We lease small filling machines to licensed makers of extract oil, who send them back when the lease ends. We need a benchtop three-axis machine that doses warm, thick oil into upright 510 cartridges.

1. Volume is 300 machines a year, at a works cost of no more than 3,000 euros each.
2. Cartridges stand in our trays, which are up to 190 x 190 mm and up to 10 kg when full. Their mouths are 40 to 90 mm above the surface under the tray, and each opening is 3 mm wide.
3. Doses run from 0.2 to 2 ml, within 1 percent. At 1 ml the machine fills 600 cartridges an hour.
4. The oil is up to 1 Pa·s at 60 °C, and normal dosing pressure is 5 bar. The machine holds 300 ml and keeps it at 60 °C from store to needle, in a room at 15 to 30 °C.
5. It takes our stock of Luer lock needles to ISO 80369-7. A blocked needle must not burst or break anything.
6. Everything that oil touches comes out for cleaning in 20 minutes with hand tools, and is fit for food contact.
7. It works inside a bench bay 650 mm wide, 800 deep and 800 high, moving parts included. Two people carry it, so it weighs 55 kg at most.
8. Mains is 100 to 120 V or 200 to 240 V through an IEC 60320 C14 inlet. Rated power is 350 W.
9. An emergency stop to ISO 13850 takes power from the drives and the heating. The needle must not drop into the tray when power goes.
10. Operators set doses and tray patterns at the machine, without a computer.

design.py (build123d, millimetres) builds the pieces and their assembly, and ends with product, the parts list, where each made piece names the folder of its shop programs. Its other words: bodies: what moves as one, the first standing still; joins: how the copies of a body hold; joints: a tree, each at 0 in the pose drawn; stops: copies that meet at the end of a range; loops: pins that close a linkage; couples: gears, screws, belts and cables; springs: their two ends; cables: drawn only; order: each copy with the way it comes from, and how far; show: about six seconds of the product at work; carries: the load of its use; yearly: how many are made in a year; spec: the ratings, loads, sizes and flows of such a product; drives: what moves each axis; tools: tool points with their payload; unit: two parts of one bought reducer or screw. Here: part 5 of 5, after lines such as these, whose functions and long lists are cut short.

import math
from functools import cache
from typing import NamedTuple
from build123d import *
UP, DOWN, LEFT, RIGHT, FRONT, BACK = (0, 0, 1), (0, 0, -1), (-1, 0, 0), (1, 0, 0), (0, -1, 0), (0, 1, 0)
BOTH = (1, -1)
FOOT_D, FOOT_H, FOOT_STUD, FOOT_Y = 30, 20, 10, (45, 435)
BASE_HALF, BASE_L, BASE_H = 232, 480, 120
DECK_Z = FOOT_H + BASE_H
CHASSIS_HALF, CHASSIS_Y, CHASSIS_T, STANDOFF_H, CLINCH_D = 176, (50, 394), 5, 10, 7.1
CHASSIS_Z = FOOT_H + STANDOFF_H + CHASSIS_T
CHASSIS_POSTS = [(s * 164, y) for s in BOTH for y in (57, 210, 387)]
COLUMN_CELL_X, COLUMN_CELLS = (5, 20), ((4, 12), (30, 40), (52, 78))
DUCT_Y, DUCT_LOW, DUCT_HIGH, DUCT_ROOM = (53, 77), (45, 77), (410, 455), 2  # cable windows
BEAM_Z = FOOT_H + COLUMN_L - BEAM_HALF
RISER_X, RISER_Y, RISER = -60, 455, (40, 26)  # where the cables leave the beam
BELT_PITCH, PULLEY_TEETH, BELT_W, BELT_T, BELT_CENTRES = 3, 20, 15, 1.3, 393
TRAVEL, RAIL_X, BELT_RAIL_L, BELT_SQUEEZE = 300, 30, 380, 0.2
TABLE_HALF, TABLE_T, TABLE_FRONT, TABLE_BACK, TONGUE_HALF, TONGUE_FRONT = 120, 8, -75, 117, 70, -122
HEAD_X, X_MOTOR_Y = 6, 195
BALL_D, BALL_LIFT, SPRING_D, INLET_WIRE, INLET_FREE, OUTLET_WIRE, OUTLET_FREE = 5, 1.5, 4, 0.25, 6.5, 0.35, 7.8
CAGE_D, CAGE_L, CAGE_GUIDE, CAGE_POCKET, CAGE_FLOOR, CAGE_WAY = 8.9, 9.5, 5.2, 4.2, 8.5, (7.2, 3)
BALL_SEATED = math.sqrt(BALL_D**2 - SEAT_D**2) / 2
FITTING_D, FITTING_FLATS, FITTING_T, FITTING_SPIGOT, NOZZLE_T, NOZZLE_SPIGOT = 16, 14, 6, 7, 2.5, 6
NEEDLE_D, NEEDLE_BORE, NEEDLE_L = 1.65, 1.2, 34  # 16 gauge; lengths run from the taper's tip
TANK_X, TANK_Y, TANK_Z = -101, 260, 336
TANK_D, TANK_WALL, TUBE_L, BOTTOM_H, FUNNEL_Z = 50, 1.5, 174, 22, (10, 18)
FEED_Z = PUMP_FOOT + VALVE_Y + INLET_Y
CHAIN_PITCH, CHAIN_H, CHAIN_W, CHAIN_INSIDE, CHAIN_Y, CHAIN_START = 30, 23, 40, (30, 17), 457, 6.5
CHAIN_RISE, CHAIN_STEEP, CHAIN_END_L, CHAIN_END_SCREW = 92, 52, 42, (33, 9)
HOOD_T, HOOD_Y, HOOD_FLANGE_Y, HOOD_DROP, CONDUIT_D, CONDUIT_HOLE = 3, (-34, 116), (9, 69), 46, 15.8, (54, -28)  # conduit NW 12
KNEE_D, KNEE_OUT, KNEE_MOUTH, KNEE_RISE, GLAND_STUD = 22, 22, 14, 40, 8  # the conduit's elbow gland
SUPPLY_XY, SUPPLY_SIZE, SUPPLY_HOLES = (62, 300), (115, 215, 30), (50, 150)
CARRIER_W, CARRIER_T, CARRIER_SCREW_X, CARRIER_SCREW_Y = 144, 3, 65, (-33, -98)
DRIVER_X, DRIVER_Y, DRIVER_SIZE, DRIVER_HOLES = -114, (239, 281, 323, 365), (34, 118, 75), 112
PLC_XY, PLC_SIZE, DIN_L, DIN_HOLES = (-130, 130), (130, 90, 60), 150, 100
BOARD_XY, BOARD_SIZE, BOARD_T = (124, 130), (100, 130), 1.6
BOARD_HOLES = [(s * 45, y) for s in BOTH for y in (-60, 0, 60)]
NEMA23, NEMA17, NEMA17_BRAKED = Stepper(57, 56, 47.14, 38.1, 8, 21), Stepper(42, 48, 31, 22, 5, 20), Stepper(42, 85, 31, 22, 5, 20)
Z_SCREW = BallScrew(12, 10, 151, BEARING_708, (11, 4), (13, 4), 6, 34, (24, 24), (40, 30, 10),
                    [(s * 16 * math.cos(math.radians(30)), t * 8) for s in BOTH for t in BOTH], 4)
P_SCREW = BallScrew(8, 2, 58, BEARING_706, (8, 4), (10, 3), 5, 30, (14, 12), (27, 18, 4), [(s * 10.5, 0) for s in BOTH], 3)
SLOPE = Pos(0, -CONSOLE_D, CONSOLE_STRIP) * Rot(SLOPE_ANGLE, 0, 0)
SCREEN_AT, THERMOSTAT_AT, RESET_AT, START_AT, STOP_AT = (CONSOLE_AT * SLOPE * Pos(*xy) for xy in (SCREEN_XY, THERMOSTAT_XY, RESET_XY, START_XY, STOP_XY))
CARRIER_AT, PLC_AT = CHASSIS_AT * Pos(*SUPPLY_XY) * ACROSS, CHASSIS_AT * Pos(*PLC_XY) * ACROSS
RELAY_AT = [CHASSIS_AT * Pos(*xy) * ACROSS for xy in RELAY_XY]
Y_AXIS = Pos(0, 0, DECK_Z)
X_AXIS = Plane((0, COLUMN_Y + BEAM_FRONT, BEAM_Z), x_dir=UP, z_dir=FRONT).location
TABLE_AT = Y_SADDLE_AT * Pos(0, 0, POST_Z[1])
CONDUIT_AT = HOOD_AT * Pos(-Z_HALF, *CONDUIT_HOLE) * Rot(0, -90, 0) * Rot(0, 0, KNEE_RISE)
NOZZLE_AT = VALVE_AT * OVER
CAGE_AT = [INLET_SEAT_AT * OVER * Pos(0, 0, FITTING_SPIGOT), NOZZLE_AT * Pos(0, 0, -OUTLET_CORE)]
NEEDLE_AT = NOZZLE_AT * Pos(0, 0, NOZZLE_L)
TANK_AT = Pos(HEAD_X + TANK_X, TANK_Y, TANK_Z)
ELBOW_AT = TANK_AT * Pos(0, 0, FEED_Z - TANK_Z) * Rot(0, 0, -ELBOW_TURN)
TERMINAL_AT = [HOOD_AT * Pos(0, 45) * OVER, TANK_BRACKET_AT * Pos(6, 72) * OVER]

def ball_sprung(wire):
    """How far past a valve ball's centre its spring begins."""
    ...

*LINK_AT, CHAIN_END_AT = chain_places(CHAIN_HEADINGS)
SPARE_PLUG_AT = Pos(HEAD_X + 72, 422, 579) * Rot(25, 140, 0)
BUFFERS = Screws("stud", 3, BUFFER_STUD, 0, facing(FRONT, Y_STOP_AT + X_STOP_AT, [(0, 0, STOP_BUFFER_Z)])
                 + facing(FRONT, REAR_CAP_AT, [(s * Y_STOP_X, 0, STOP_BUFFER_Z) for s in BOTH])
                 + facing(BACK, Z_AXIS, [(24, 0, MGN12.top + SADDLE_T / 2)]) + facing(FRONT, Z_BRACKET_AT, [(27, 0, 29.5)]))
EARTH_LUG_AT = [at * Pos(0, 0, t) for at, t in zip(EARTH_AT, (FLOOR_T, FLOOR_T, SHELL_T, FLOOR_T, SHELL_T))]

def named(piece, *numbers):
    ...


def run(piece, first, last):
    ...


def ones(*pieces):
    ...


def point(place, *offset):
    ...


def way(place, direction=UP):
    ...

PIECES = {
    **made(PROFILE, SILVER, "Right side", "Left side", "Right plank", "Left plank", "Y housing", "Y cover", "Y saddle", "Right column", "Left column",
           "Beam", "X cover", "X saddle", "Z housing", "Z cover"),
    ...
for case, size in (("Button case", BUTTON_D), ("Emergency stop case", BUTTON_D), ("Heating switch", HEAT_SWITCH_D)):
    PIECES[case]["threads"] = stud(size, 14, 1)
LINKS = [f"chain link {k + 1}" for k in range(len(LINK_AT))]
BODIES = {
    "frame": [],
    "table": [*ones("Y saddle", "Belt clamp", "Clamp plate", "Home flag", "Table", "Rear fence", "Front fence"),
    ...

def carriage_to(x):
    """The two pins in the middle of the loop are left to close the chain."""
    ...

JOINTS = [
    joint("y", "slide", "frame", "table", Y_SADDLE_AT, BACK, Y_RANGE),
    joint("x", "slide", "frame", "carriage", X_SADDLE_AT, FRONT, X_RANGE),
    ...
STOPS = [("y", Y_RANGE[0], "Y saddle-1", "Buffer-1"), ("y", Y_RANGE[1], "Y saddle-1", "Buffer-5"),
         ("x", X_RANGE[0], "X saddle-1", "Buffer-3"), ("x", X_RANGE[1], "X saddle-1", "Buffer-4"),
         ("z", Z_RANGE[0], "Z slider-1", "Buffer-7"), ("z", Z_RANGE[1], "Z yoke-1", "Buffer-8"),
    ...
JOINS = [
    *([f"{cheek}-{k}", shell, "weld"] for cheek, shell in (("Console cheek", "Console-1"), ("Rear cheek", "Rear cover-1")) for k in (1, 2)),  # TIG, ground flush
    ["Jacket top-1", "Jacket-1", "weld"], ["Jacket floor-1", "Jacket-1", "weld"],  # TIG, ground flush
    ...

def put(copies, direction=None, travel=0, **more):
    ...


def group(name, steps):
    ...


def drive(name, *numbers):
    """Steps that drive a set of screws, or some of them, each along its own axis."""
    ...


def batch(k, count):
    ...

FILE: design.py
def belt_axis_steps(k, axis, saddle, pins, stop):
    up, down, home, side = (way(axis, direction) for direction in (UP, DOWN, FRONT, RIGHT))
    pair = batch(k, 2)
    bearings = [[f"Idler bearing inner-{n}", f"Idler bearing outer-{n}"] for n in pair]
    return [
        put(named("Rail", *pair), up, 40), *drive("Rail screw", *batch(k, 20)), put(named("Rail block", *pair), home, 280),
        group(f"motor {k}", [put([f"Belt motor-{k}", f"Belt motor rotor-{k}"]), put(f"Pulley-{k}", up, 25), *drive("Pulley set screw", k)]),
        put(f"@motor {k}", down, 110), *drive("Belt motor screw", *batch(k, 4)),
        group(f"wheel {k}", [put(f"Idler-{k}"), put(bearings[1], up, 20), put(bearings[0], up, 15), *(put(f"Idler spacer-{n}", end, 8) for n, end in zip(pair, (up, down)))]),
        group(f"idler {k}", [put(f"Idler fork-{k}"), put(f"@wheel {k}", side, 35), put(f"Idler axle-{k}", up, 30), *drive("Axle set screw", k),
                             put(f"Tension block-{k}", up, 25), *drive("Tension bolt", k)]),
        put(f"@idler {k}", up, 40), *drive("Fork screw", *pair),
        group(f"clamp {k}", [put(f"Belt clamp-{k}"), put(f"Clamp plate-{k}", side, 10), *drive("Clamp plate screw", *batch(k, 4))]), put(f"@clamp {k}", up, 30),
        # The endless belt is clamped on the bench, hung round the idler with the axle drawn out, and pulled to 60 N by the tension bolt
        put(f"Belt-{k}", in_place="threaded"),
        put(f"Home switch-{k}", up, 30), *drive("Sensor screw", *pair), put(f"Grommet-{k}", up, 20),
        put(named(stop, 1, 2), up, 30), *drive("Stop screw", *batch(k, 4)), *(put(f"Buffer-{n}", way(BUFFERS.seats[n - 1]), 8) for n in pair),
        group(f"saddle {k}", [put(saddle), put(named("Dowel", *pins), up, 15), put(f"Home flag-{k}", home, 10), *drive("Flag screw", *pair)]),
        put(f"@saddle {k}", up, 40), *drive("Saddle screw", *batch(k, 8)), *drive("Belt clamp screw", *pair),
    ]


def screw_drive_steps(k, axis, bearing):
    """A bracket with its bearings, to take the ball screw; then what follows the screw."""
    first = [put(f"{axis} bracket-1"), *(put([f"{bearing} inner-{n}", f"{bearing} outer-{n}"], DOWN, 20) for n in (2, 1)),
             put(f"{axis} retainer-1", DOWN, 10), *drive("Retainer screw", *batch(k, 4))]
    then = [put(f"{axis} spacer-1", UP, 50), put(f"{axis} lock nut-1", UP, 50), put(f"{axis} coupling-1", UP, 45),
            put(ones(f"{axis} motor", f"{axis} motor rotor"), UP, 30), *drive("Motor screw", *batch(k, 4))]
    return [*first, put(f"@{axis} screw", DOWN, 45), *then]


def earth_steps(*numbers):
    return [put(named(piece, *numbers), side, 15) for piece, side in (("Earth stud", DOWN), ("Earth lug", UP), ("Earth nut", UP))]


OUT_OF_SLOPE, INTO_SLOPE = way(SLOPE), way(SLOPE, DOWN)
ORDER = [
    put("Right side-1"), put(run("Cross member", 1, 3), UP, 40), put("Left side-1", LEFT, 30), *drive("Frame screw"),
    put("Y housing-1", UP, 30), *drive("Deck screw"),
    put(named("Slot nut", 1, 2, 5, 6), BACK, 100), put(named("Slot nut", 3, 4, 7, 8), BACK, 30),
    put(named("Side strip", 1, 2), RIGHT, 10), put(named("Side strip", 3, 4), LEFT, 10), put(named("Top strip", 1, 2), UP, 10),
    put(named("Cleat", 1, 2), FRONT, 20), put(named("Cleat", 3, 4), BACK, 20), *drive("Cleat screw"),
    *belt_axis_steps(1, Y_AXIS, "Y saddle-1", (1, 2), "Y stop bar"),
    put("Rear cap-1", UP, 30), *drive("Rear cap screw"), put(named("Buffer", 5, 6), FRONT, 8),
    put("Y cover-1", UP, 30), put("Front cap-1", FRONT, 20), *drive("Front cap screw"), *drive("Y cover screw"),
    put("Table-1", UP, 15), *drive("Table screw"),
    put([*named("Side fence", 1, 2), *ones("Rear fence", "Front fence")], UP, 15), *drive("Fence screw"), *drive("Front fence screw"),

    group("supply", [put("Supply carrier-1"), put("Power supply-1", UP, 20), *drive("Supply screw")]),
    group("chassis", [put("Chassis plate-1"), put("@supply", UP, 20), put(["DIN rail-1", *run("Stepper driver", 1, 4), *named("Solid state relay", 1, 2)], UP, 20),
                      *drive("Carrier screw"), *drive("Driver screw"), *drive("Relay screw"), *drive("DIN rail screw"),
                      put(run("Standoff", 1, len(BOARD_HOLES)), UP, 10), put("Relay board-1", UP, 20), *drive("Board screw"), put("PLC-1", UP, 20)]),
    group("floor", [put("Floor-1"), put(run("Chassis post", 1, len(CHASSIS_POSTS)), DOWN, 15), *earth_steps(1, 2, 4),
                    put("@chassis", UP, 20), *drive("Chassis screw")]),
    put("@floor", DOWN, 100), *drive("Floor screw"), put(run("Foot", 1, 4), DOWN, 15),

    group("beam", [put("Beam-1"), put(named("Beam dowel", 1, 2), RIGHT, 15), put(named("Beam dowel", 3, 4), LEFT, 15),
                   *belt_axis_steps(2, X_AXIS, "X saddle-1", (7, 8), "X stop block"), put("Motor hatch-1", BACK, 10), *drive("Hatch screw"),
                   put("Fixed anchor-1", UP, 20), *drive("Fixed anchor screw"), put("Riser grommet-1", in_place="wound")]),
    put(named("Column dowel", 1, 2), RIGHT, 15), put(named("Column dowel", 3, 4), LEFT, 15),
    put("Right column-1", RIGHT, 20), *drive("Column bolt", *batch(1, 4)), put("@beam", LEFT, 20), *drive("Beam bolt", *batch(1, 6)),
    put("Left column-1", LEFT, 20), *drive("Column bolt", *batch(2, 4)), *drive("Beam bolt", *batch(2, 6)),
    put(named("Duct grommet", 1, 2), in_place="wound"), put(named("Column cap", 1, 2), UP, 10), *drive("Column cap screw"),
    put("X cover-1", FRONT, 20), *drive("X cover screw"),

    put("Z housing-1", FRONT, 20), *drive("Z housing screw"), put("Cable gland-1", BACK, 12), put("Z rail-1", FRONT, 45), *drive("Z rail screw"),
    put(named("Small rail block", 1, 2), UP, 270), put("Home switch-3", FRONT, 45), *drive("Sensor screw", 5, 6),
    group("Z slider", [put("Z slider-1"), put("Home flag-3", UP, 70), *drive("Flag screw", 5, 6)]), put("@Z slider", FRONT, 40), *drive("Z slider screw"),
    group("Z spindle", [put(ones("Z ball screw", "Z ball nut")), put(ones("Screw bearing inner", "Screw bearing outer"), DOWN, 10)]),
    group("Z screw", [put("Z yoke-1"), put("@Z spindle", DOWN, 150), *drive("Z nut screw")]),
    group("Z drive", [*screw_drive_steps(1, "Z", "Thrust bearing"), put("Buffer-8", DOWN, 8)]),
    *(group(cheek.lower(), [put(f"{cheek}-1"), put(f"Dowel-{k}", FRONT, 15)]) for cheek, k in (("Right cheek", 3), ("Left cheek", 4))),
    put("@Z drive", FRONT, 50), *drive("Z bracket screw"), put("@right cheek", FRONT, 30), put("@left cheek", FRONT, 30), *drive("Yoke screw"),
    group("lower cap", [put("Lower cap-1"), put("Buffer-7", UP, 8)]),
    put("@lower cap", DOWN, 20), *drive("Lower cap screw"), put("Upper cap-1", UP, 10), *drive("Upper cap screw"),
    group("head plate", [put("Head plate-1"), put(named("Dowel", 5, 6), FRONT, 15)]),
    put("Z cover-1", FRONT, 20), *drive("Z cover screw"), put("@head plate", FRONT, 15), *drive("Head plate screw"),

    group("chain bracket", [put("Chain bracket-1"), put("Conduit gland-1", LEFT, 12), put("Conduit nut-1", RIGHT, 10), put(ones("Terminal strip", "Moving anchor"), DOWN, 50),
                            *drive("Terminal screw", 1, 2), *drive("Moving anchor screw"), put("Tie mount-1", RIGHT, 10)]),
    put("@chain bracket", UP, 50), *drive("Chain bracket screw"),
    *(put(link, in_place="opened") for link in run("Chain link", 1, len(LINK_AT))), put("Spare plug-1", FRONT, 60),

    group("pump slider", [put("Pump slider-1"), put("Home flag-4", UP, 10), *drive("Flag screw", 7, 8)]),
    group("Pump screw", [put("@pump slider"), put(ones("Pump ball screw", "Pump ball nut"), UP, 50), *drive("Pump nut screw")]),
    group("pump drive", screw_drive_steps(2, "Pump", "Pump bearing")),
    group("plunger", [put("Plunger-1"), put("Plunger seal-2", DOWN, 14), put("Plunger seal-1", DOWN, 8), put(named("Guide ring", 1, 2), in_place="opened")]),
    group("wet end", [put("Valve body-1"), put("Valve cage-1", LEFT, 20), put("Valve spring-1", LEFT, 20), put("Valve ball-1", LEFT, 15), put("Port seal-1", LEFT, 5),
                      put("Inlet seat-1", LEFT, 10), put("Valve ball-2", DOWN, 20), put("Outlet spring-1", DOWN, 20), put("Valve cage-2", DOWN, 20), put("Port seal-2", DOWN, 5),
                      put("Nozzle-1", DOWN, 10), put("Barrel seal-1", UP, 15), put("Barrel-1", UP, 15), put("@plunger", UP, 35)]),
    group("heat block", [put("Heat block-1"), put(ones("Heater", "Thermocouple", "Thermal cutout"), LEFT, 35), *drive("Heater set screw", 1)]),
    group("pump", [put("Pump plate-1"), put([*named("Pump dowel", 3, 4), *named("Heat block dowel", 1, 2), *named("Stop pin", 1, 2)], FRONT, 20),
                   put("Pump rail-1", FRONT, 15), *drive("Pump rail screw"), put("Small rail block-3", UP, 70), put("Home switch-4", FRONT, 20), *drive("Sensor screw", 7, 8),
                   put(named("Pump dowel", 1, 2), FRONT, 15), put("@pump drive", FRONT, 40), *drive("Pump bracket screw"), *drive("Pump slider screw"),
                   put("Pump pad-1", FRONT, 15), put("@heat block", FRONT, 50), *drive("Heat block screw"),
                   put("@wet end", FRONT, 30), *drive("Valve body screw"), put("Nozzle block-1", DOWN, 20), *drive("Nozzle block screw")]),
    put("@pump", FRONT, 30), *drive("Pump plate screw"),

    group("tank", [put("Tank bottom-1"), put("Tank tube-1", UP, 10), put(ones("Tap body", "Tap ball", "Tap handle"), DOWN, 15),
                   put("Tap cover-1", DOWN, 40), put("Elbow-1", DOWN, 12)]),  # the sleeve is wrapped on by its seam once the elbow is tight, for the barb swings wider than its bore
    group("jacket", [put("Jacket-1"), put(ones("Jacket top", "Jacket floor"), BACK, 70)]),
    group("reservoir", [put("Tank sleeve-1"), put(named("Heater", 2, 3), DOWN, 35), put(named("Standoff", 7, 8), UP, 10), *drive("Heater set screw", 2, 3),
                        put(["Thermocouple-2", "Thermal cutout-2"], BACK, 10), put("@jacket", FRONT, 70), *drive("Jacket screw"),
                        put("Tank pad-1", BACK, 10), put("Tank bracket-1", BACK, 15), *drive("Sleeve screw"), put("Terminal strip-2", BACK, 10), *drive("Terminal screw", 3, 4),
                        put("Conduit clip-1", BACK, 10), *drive("Conduit clip screw"), put("@tank", UP, 225), put("Tank screw-1", BACK, 12),
                        put("Feed hose-1", way(ELBOW_AT, RIGHT), 15)]),
    put("@reservoir", LEFT, 40), *drive("Tank bracket screw"),
    put(named("Hose clip", 1, 2), in_place="threaded"),  # slipped on the hose beforehand, and slid over the barbs now
    put("Hose heater-1", in_place="wound"), put(named("Wrap tie", 1, 2), in_place="tied"),
    group("shroud", [put("Shroud-1"), put(named("Shroud grommet", 1, 2), BACK, 30)]), put("@shroud", FRONT, 70), *drive("Shroud screw"),
    put("Needle-1", DOWN, 12),
    group("lid", [put("Tank lid-1"), put("Lid gasket-1", DOWN, 15), put(ones("Vent", "Vent collar"), UP, 10)]), put("@lid", UP, 20),

    group("console", [put("Console-1"), put("Console cheek-1", RIGHT, 10), put("Console cheek-2", LEFT, 10), *earth_steps(5),
                      put(ones("Touchscreen", "Screen glass"), OUT_OF_SLOPE, 40), put("Thermostat-1", OUT_OF_SLOPE, 30),
                      put(ones("Button case", "Button bezel", "Reset button"), OUT_OF_SLOPE, 50), put(["Button case-2", "Button bezel-2", "Start button-1"], OUT_OF_SLOPE, 50),
                      put(ones("Emergency stop case", "Emergency stop button"), OUT_OF_SLOPE, 50), put(run("Button nut", 1, 3), INTO_SLOPE, 48),
                      put(ones("Heating switch", "Heating button"), FRONT, 30), put("Heating switch nut-1", BACK, 30), put(ones("Power switch", "Power rocker"), FRONT, 35)]),
    group("rear cover", [put("Rear cover-1"), put("Rear cheek-1", LEFT, 10), put("Rear cheek-2", RIGHT, 10), *earth_steps(3),
                         put("Mains inlet-1", BACK, 45), put("Fan-1", FRONT, 60), *drive("Fan screw")]),
    put(ones("Right plank", "Left plank"), FRONT, BASE_L + 20), *drive("Plank screw"),  # all cables are landed from above before the planks close the deck
    put("@console", FRONT, 30), put("@rear cover", BACK, 30), *drive("Shell screw"),
]


def on(body, *points, frame=Pos()):
    return [(body, (frame * Pos(*p)).position) for p in points]


def cable(d, stations, finish="black rubber", bend=4):
    """A cable along straights between the stations, with a bend of that many diameters at each; two bends share a straight that is too short for both."""
    legs = [b - a for (_, a), (_, b) in zip(stations, stations[1:])]
    wanted = [0, *(bend * d * math.tan(math.radians(came.get_angle(goes) / 2)) + 0.01 for came, goes in zip(legs, legs[1:])), 0]
    through = [(stations[0], legs[0])]
    for k, ((body, b), came, goes) in enumerate(zip(stations[1:], legs, legs[1:]), 1):
        reach = wanted[k] * min(1, (came.length - 0.6) / (wanted[k - 1] + wanted[k]), (goes.length - 0.6) / (wanted[k] + wanted[k + 1]))
        through += [((body, b - came.normalized() * reach), came), ((body, b + goes.normalized() * reach), goes)] if reach > 1 else [((body, b), goes)]
    through.append((stations[-1], legs[-1]))
    return {"d": d, "finish": finish, "through": [[body, [round(v, 2) for v in p], [round(v, 4) for v in t.normalized()]] for (body, p), t in through]}


def leads(stations, finish):
    """The two single leads of a heater, cut-out or thermocouple, side by side."""
    return [cable(1.2, [(body, at + Vector(0.5, 0.5, 0.5) * s) for body, at in stations], finish) for s in BOTH]


def wire(d, *points, finish="black rubber"):
    return cable(d, on("frame", *points), finish)


DUCT_X, DUCT_FOOT, BEAM_LANE, LOWER_RUN = BASE_HALF + COLUMN_CELL_X[1] - 4, FOOT_H + DUCT_LOW[0] + 7, BEAM_Z - 35, LINK_AT[0].position.Z
UPPER_RUN, DRIVER_TOP, PLC_TOP = LOWER_RUN + CHAIN_RISE, CHASSIS_Z + DRIVER_SIZE[2], CHASSIS_Z + 42
BOARD_TOP, SUPPLY_TOP, RELAY_TOP = CHASSIS_Z + STANDOFF_H + BOARD_T, CHASSIS_Z + CARRIER_T + 18, CHASSIS_Z + 25
SUPPLY_END, SIGNAL_END, MOTOR_END = SUPPLY_XY[0] + SUPPLY_SIZE[1] / 2 - 8, DRIVER_X + 46, DRIVER_X - 46
# The board's keyed plugs, by the middle of each
BOARD_PLUGS = {"supply": (26, 55), "drives": (-14, 55), "pump and z": (-30, 55), "controls": (40, -29), "heaters": (41, 23), "stop": (14, -56),
               "reset": (10, -22), "panel": (40, -42), "brake": (-19, -56), "z driver": (-33, -56), "heating": (33, -56), "armed": (-41, -14)}


def plug(name, rise=0):
    return BOARD_XY[0] + BOARD_PLUGS[name][0], BOARD_XY[1] + BOARD_PLUGS[name][1], BOARD_TOP + rise


def from_board(name, rise):
    return plug(name), plug(name, rise)


def from_plc(k, top, row=-1):
    """Straight up from the k-th terminal of the PLC's right or left row."""
    x, y, _ = point(PLC_AT, 7.6 * k, row * (PLC_SIZE[1] / 2 - 7))
    return (x, y, PLC_TOP), (x, y, top)


def from_relay(k, load, pole, top):
    """Straight up from a load or control terminal of a solid-state relay."""
    x, y, _ = point(RELAY_AT[k], 22 if load else -22, pole * 14)
    return (x, y, RELAY_TOP), (x, y, top)


def up_column(side, y):
    return [(side * DUCT_X, y, DUCT_FOOT), (side * DUCT_X, y, BEAM_LANE)]


def trunk(d, start, side, duct_y, lane, end_x, *beyond):
    """From the base up a column, along the beam and through the chain to the terminal block on the carriage, or past it."""
    riser = RISER_X - 8 + lane / 2, RISER_Y + 0.75 * lane
    fixed = wire(d, *start, *up_column(side, duct_y), (side * 150, duct_y, BEAM_LANE), (*riser, BEAM_LANE), (*riser, LOWER_RUN), (CHAIN_START - 10, CHAIN_Y + lane, LOWER_RUN))
    chained = [[body, point(at, CHAIN_PITCH / 2, lane, 0), way(at, RIGHT)] for body, at in zip(LINKS, LINK_AT)]
    end = beyond or [(end_x, TERMINAL_AT[0].position.Y + 8, UPPER_RUN + 3)]
    moving = cable(d, on("carriage", (HEAD_X + 45, CHAIN_Y + lane, UPPER_RUN), (end_x, CHAIN_Y + lane, UPPER_RUN), *end))
    return {**fixed, "through": fixed["through"] + chained + moving["through"]}


def head_start(x, finish):
    """A heater's leads leave the head's terminal block; a thermocouple's, which are grey, pass over it."""
    return [(-84, 316, 465), (-84, 327, 461), (-84, 327, 445)] if finish == GREY else [(x, 307, 449)]


GREY, RED, EARTH = "grey rubber", "red rubber", "green rubber"
# Rails
#   mains, 115 V 6.8 A or 230 V 3.4 A, as set on the supply: fused inlet -> two-pole rocker -> power supply
#   earth: inlet -> its own stud in the floor -> supply; console and rear cover by leads of their own, the frame by the floor's screws in bare threads
#   24 V, 14.6 A: power supply -> relay board, which fuses and feeds the three rails below
#   24 V drives, 6 A: through two force-guided stop relays in series and a precharge stage -> four DM542T drivers (4.2 A peak each)
#   24 V heaters, 5.2 A: through the heater relay, which stop button and heating switch both drop -> two solid-state relays -> cut-outs -> three 40 W cartridges and the 5 W hose wrap
#   24 V controls, 1 A: -> PLC, touchscreen, thermostat, fan, home switches and the reset circuit
# Loads and inputs
#   X motor 2.8 A: driver 1, own cable up the left column. Y motor 2.8 A: driver 4, own cable under the deck
#   Z motor 3 A: driver 2, and pump motor, set to 1 A: driver 3, by the motor trunk through the chain
#   Z brake 0.25 A, by the same trunk: fed from behind the stop button through the brake relay, which holds only while the drives' rail is live and driver 2's brake output is on
#   home switches: PLC inputs; Y and X by own leads, Z and pump by the sensor trunk up the right column
#   thermocouples: an unbroken type K lead of two pairs, past both terminal blocks; the pump block's pair to the PLC, the tank's to the thermostat; each switches one solid-state relay
#   stop button: one contact in each stop relay's coil; reset works only if both have dropped, and they then hold themselves; the PLC reads the drives' rail; start: PLC input
# Terminal ways: on the head 12 (pump motor 4, home switch 3, heaters and cut-outs 5); on the carriage 23 (head 10, Z motor 4, brake 2, home switch 3, spare plug 4)
# The trunks are tied to both end brackets of the chain, and the mains cable to the chassis; these ties, ferrules and the plugs on the leads aren't drawn
CABLES = [
    wire(6, (174, 498, 62), (174, 455, 58), (110, 445, 55), (110, 398, 52), (190, 395, 50), (190, -15, 50), (182, -45, 42), (182, -66, 42)),  # inlet to rocker, with 100 of slack
    wire(6, (170, -66, 42), (170, -40, 42), (184, 20, 80), (184, 250, 80), (SUPPLY_END, 333, 80), (SUPPLY_END, 333, SUPPLY_TOP)),  # rocker to supply
    wire(3, (164, 498, 54), (164, 408, 40), (50, 408, 40), (50, 430, 28), (174, 418, 28), (174, 440, 24), (156, 440, 24), finish=EARTH),  # 300 of slack: the last to go taut
    wire(3, (152, 440, 26), (152, 440, 66), (150, 380, 88), (SUPPLY_END, 319, 88), (SUPPLY_END, 319, SUPPLY_TOP), finish=EARTH),
    *(wire(3, point(a, 16, 0, 2), point(a, 34, 0, 2), point(a, 26, s * 6, 70), point(b, 26, -s * 6, 70), point(b, 34, 0, 2), point(b, 16, 0, 2), finish=EARTH)
      for a, b, s in ((*EARTH_LUG_AT[1:3], 1), (*EARTH_LUG_AT[3:], -1))),  # bonding leads, with slack to set each shell aside
    wire(6, *from_board("supply", 36), (SUPPLY_END, 281, 84), (SUPPLY_END, 281, SUPPLY_TOP), finish=RED),
    *(wire(4, *from_board(name, rise), (50, 240, BOARD_TOP + rise), (-30, y + 6, 124), (MOTOR_END + 8, y + 6, 124), (MOTOR_END + 8, y + 6, DRIVER_TOP), finish=RED)
      for y, name, rise in zip(DRIVER_Y, ("drives", "pump and z", "pump and z", "drives"), (54, 49, 44, 39))),  # drivers' supply
    *(wire(4, *from_plc(7 - k, 103), (5 * k - 50, 200, 103), (5 * k - 50, y + 8, 103), (SIGNAL_END, y + 8, 103), finish=GREY) for k, y in enumerate(DRIVER_Y)),  # step, direction, alarm
    wire(4, *from_board("controls", 56), *from_plc(-2, 103)[::-1], finish=RED),
    wire(3, *from_board("armed", 50), *from_plc(-1, 97)[::-1], finish=GREY),
    wire(3, *from_board("z driver", 44), (-56, 215, 97), (-56, 283, 97), (SIGNAL_END, 283, 103), finish=GREY),
    wire(3, *from_board("brake", 39), (-40, 212, 86), (-193, 212, 90), (-193, 282, 100), (MOTOR_END, 282, 100), finish=RED),  # the brake's cores join the trunk at driver 2
    wire(3, *from_plc(7, 92, 1), (-186, 200, 92), (-186, 230, 50), (-186, 490, 50), (-135, 495, 50), (-135, 521.5, 45)),  # fan
    *(wire(4, *from_board("heaters", rise), *from_relay(k, True, -1, BOARD_TOP + rise)[::-1], finish=RED) for k, rise in enumerate((32, 37))),
    wire(4, *from_board("stop", 30), (140, 20, 60), point(STOP_AT, 0, 0, -65), point(STOP_AT, 0, 0, -45)),
    wire(3, *from_board("reset", 36), (80, 50, 78), (20, 20, 58), point(RESET_AT, 0, 0, -60), point(RESET_AT, 0, 0, -42)),
    wire(3, *from_board("heating", 24), (110, 30, 44), (0, -20, 36), (0, -70, 36)),
    wire(3, *from_plc(-5, 92), (70, 30, 84), point(START_AT, 0, 0, -62), point(START_AT, 0, 0, -42)),
    wire(5, *from_plc(-7, 102, 1), (-160, 20, 70), point(SCREEN_AT, 0, 0, -55), point(SCREEN_AT, 0, 0, -30), finish=GREY),  # supply and RS-485
    wire(3, *from_board("panel", 42), (120, 40, 88), (-30, 10, 50), point(THERMOSTAT_AT, 20, 0, -45), point(THERMOSTAT_AT, 20, 0, -24), finish=RED),
    wire(3, (-50, 145, 92), (-70, 130, 92), (-75, 10, 56), point(THERMOSTAT_AT, -20, 0, -45), point(THERMOSTAT_AT, -20, 0, -24), finish=GREY),  # the tank's pair leaves the type K lead
    wire(3, *from_relay(0, False, 1, 76), (-40, 20, 56), point(THERMOSTAT_AT, 0, -8, -48), point(THERMOSTAT_AT, 0, -8, -24)),  # tank's heat demand
    wire(3, *from_relay(1, False, 1, 84), *from_plc(-3, 90)[::-1]),  # pump block's heat demand
    wire(5, (-135, 377, 102), (-135, 412, 102), (-70, 445, 95), (-NEMA23.frame / 2, 445, 95), finish=GREY),  # Y motor
    wire(5, (MOTOR_END, 245, 101), (-183, 245, 101), (-183, 438, DUCT_FOOT), (-DUCT_X, 438, DUCT_FOOT), (-DUCT_X, 438, 466), (-223.5, 438, 466), finish=GREY),  # X motor
    wire(3, *from_plc(-6, 104), (RAIL_X, 39, 104), (RAIL_X, 39, DECK_Z + 9), (RAIL_X + 4.5, 61, DECK_Z + 9), finish=GREY),  # Y home switch
    wire(3, *from_plc(1, 108), (0, 160, 108), (100, 232, 100), (100, 440, 90), (170, 440, DUCT_FOOT), *up_column(1, 440), (205, 440, BEAM_LANE), (223, 440, BEAM_Z + RAIL_X),
         (223, 395, BEAM_Z + RAIL_X), (201, 395, BEAM_Z + RAIL_X + 4.5), finish=GREY),  # X home switch
    wire(4, (MOTOR_END, 329, 107), (-174, 329, 107), (-174, 291, 107), (MOTOR_END, 291, 107), finish=GREY),  # the pump motor's cores join the trunk at driver 2
    trunk(7, [(MOTOR_END, 287, 102), (-193, 287, 98), (-193, 380, 90), (-180, 445, DUCT_FOOT)], -1, 445, -9, HEAD_X),  # Z motor, brake and pump motor
    wire(4, *from_relay(0, True, 1, 74), *from_relay(1, True, 1, 74)[::-1], finish=RED),  # the tank heaters' cores join the trunk
    trunk(6, [*from_relay(1, True, 1, 86), (60, 260, 78), (60, 406, 76), (-40, 406, 60), (-100, 452, 60), (-170, 452, DUCT_FOOT)], -1, 452, -1, HEAD_X - 9),  # heaters
    trunk(6, [*from_plc(3, 99), (-20, 180, 97), (120, 232, 97), (120, 449, 84), (170, 449, DUCT_FOOT)], 1, 449, 6, HEAD_X - 18),  # home switches and the spare lead
    trunk(4, [*from_plc(2, 92), (0, 145, 92), (110, 232, 92), (110, 444, 86), (170, 444, DUCT_FOOT)], 1, 444, 12, HEAD_X - 24,
          (0, 444, 612), (0, 420, 610), point(CONDUIT_AT, -3)),  # type K lead
    cable(4.5, on("carriage", (24, 409, 622), (26, 412, 604), (84, 413, 570), (120, 412, 574), (104, 420, 608), (66, 418, 604), (34, 418, 585), (33.6, 392, 585), (33.6, 358, 585), (27, 346, 585))),  # Z motor and brake
    cable(3, on("carriage", (8, 409, 622), (8, 409, 600), (29.7, 408, 585), (29.7, 352, 585), (-14, 352, 562), (-14, 355, 502), (-15.2, 355, 494))),  # Z home switch
    cable(6, on("carriage", (16, 409, 622), (16, 409, 606), (36, 412, 594), point(SPARE_PLUG_AT, 0, 0, -20), point(SPARE_PLUG_AT))),  # spare lead
    cable(6, on("carriage", (-8, 411, 620), point(CONDUIT_AT, 2))),  # the head's cores, into the conduit
    cable(CONDUIT_D, on("carriage", (0, 2 - KNEE_MOUTH, KNEE_OUT), (0, -34, KNEE_OUT), frame=CONDUIT_AT)
          + on("head", (-84, 300, 650), (-84, 315, 500), (-84, 315, 465)), bend=3.5),  # conduit to the head
    cable(4, on("head", (-71, 305, 465), (-68, 305, 527), (-48, 273, 529), (-15, 273, 529))),  # pump motor
    cable(3, on("head", (-75, 303, 465), (-72, 302, 522), (-48, 278, 524), (-22, 275, 524), (-21, 275, 486), (-21, 280, 475))),  # pump home switch
    *(lead for x, z, y, end, tip, finish in ((-70, 358, 263, 332, -18, RED), (-74, 362, 263, 316, -14, GREY), (-78, 366, 266, 304, -9, RED))
      for lead in leads(on("head", *head_start(x, finish), (x, 307, z), (-52, 303, z), (-45, 272, z), (-25, 272, z), (-25, y, end), (tip, y, end)), finish)),  # pump block: cut-out, thermocouple, heater
    *(lead for x, end in ((-82, -73), (-104, -117)) for lead in leads(on("head", (x, 307, 449), (x, 307, 328), (end, 281, 328), (end, 281, TANK_Z)), RED)),  # tank heaters
    *(lead for x, end, y, finish in ((-108, -118, 294, GREY), (-88, -74, 298, RED))
      for lead in leads(on("head", *head_start(x, finish), (end, 312, 376), (end, y, 376)), finish)),  # tank thermocouple, cut-out
    *leads(on("head", (-96, 307, 449), (-96, 307, 330), (-48, 275, 280), (-50, 255, FEED_Z)), RED),  # hose wrap
]


def fill(stroke):
    """Down into a cartridge, dose, and up again."""
    return [{"move": {"z": 20}, "seconds": 0.3}, {"move": {"pump": stroke, "outlet valve": BALL_LIFT}, "seconds": 0.5}, {"move": {"z": 40, "outlet valve": 0}, "seconds": 0.3}]


product = {
    "name": "Benchtop cartridge oil filling gantry robot",
    "yearly": 300,
    "pieces": PIECES,
    "bodies": BODIES,
    "joins": JOINS,
    "joints": JOINTS,
    "stops": [{"joint": name, "at": end, "between": [a, b]} for name, end, a, b in STOPS],
    "loops": [{"between": [LINKS[-1], "carriage"], "at": point(CHAIN_END_AT), "axis": list(BACK)}],
    "couples": [
        # The clamp is no wheel: it ties the slide to the belt's straight run, and the ratio is in degrees a millimetre
        *({"follows": f"{axis} rotor", "drive": axis, "ratio": sign * 360 / (PULLEY_TEETH * BELT_PITCH), "between": [f"Pulley-{k}", f"Belt clamp-{k}"], "belt": f"Belt-{k}"}
          for k, axis, sign in ((1, "y", 1), (2, "x", -1))),
        *({"follows": f"{axis} idler", "drive": f"{axis} rotor", "between": [f"Idler-{k}", f"Pulley-{k}"], "belt": f"Belt-{k}"} for k, axis in ((1, "y"), (2, "x"))),
        *({"follows": f"{axis.lower()} rotor", "drive": axis.lower(), "ratio": -360 / screw.lead, "between": ones(f"{axis} ball screw", f"{axis} ball nut"), "unit": True}
          for axis, screw in (("Z", Z_SCREW), ("Pump", P_SCREW))),
    ],
    "springs": [{"copy": copy, "from": [body, point(at, 0, 0, BALL_SEATED + ball_sprung(wire))], "to": ["head", point(at, 0, 0, CAGE_FLOOR)]}
                for copy, body, at, wire in zip(ones("Valve spring", "Outlet spring"), ("inlet ball", "outlet ball"), CAGE_AT, (INLET_WIRE, OUTLET_WIRE))],
    # A stepper gives its peak standing and its rated force to about half its top speed; the pump's driver is turned down to spare the screw
    "drives": [
        {"joint": "y", "by": ["Belt motor-1", "Belt motor rotor-1"], "rated": 80, "peak": 120, "speed": 500},
        {"joint": "x", "by": ["Belt motor-2", "Belt motor rotor-2"], "rated": 80, "peak": 120, "speed": 500},
        {"joint": "z", "by": ones("Z motor", "Z motor rotor"), "rated": 200, "peak": 380, "speed": 300, "brake": True},
        {"joint": "pump", "by": ones("Pump motor", "Pump motor rotor"), "rated": 400, "peak": 800, "speed": 20},
    ],
    "tools": [{"on": "Needle-1", "at": point(NEEDLE_AT, 0, 0, NEEDLE_L), "payload_kg": 0.3},  # 300 ml of oil; pump and reservoir are themselves the Z slide's rated load
              {"on": "Table-1", "at": point(TABLE_AT, 0, 0, TABLE_T), "payload_kg": 10}],
    "cables": CABLES,
    "order": ORDER,
    "show": [
        {"move": {"z": 40}, "seconds": 0.4}, {"move": {"y": 200, **carriage_to(-60)}, "seconds": 1}, *fill(-7),
        {"move": {"y": 184}, "seconds": 0.2}, *fill(-14),
        {"move": {"y": 130, **carriage_to(0)}, "seconds": 0.4}, {"move": {"y": 70, **carriage_to(60)}, "seconds": 0.4}, *fill(-21),
        {"move": {"y": 0, "z": 70, "pump": 0, "inlet valve": BALL_LIFT, **carriage_to(0)}, "seconds": 2.1}, {"move": {"z": 0, "inlet valve": 0}, "seconds": 0.5},
    ],
    "carries": [{"on": ["Table-1"], "newtons": 100}],
    "spec": {
        "size": [520, 640, 650], "grams": 46000, "volts": 230, "watts": 350,
        "hot": {f"Heater-{k}": 120 for k in (1, 2, 3)},
        # 5 bar is the usual dosing pressure; it stands behind the inlet valve only. The lid's fitting is open as the vent, or takes air at up to 1 bar for the thickest oils
        "flows": [{"of": "oil", "bar": 5, "in": point(TANK_AT, 0, 0, FUNNEL_Z[0] / 2), "out": point(NOZZLE_AT, 0, 0, NOZZLE_T), "bore": 1,
                   "open": {"tap": 0, "inlet valve": BALL_LIFT, "outlet valve": BALL_LIFT}, "shut": {"tap": 90}}],
        # A blocked needle stalls the pump's motor at 800 N, which is 102 bar. By calculation the barrel bears that, but nothing shows that the needle's Luer joint does,
        # so the stall has yet to be lowered. The lost steps show at the home switch
        "loads": [{"in": copy, "bar": 102} for copy in ones("Barrel", "Valve body", "Nozzle")],
    },
}
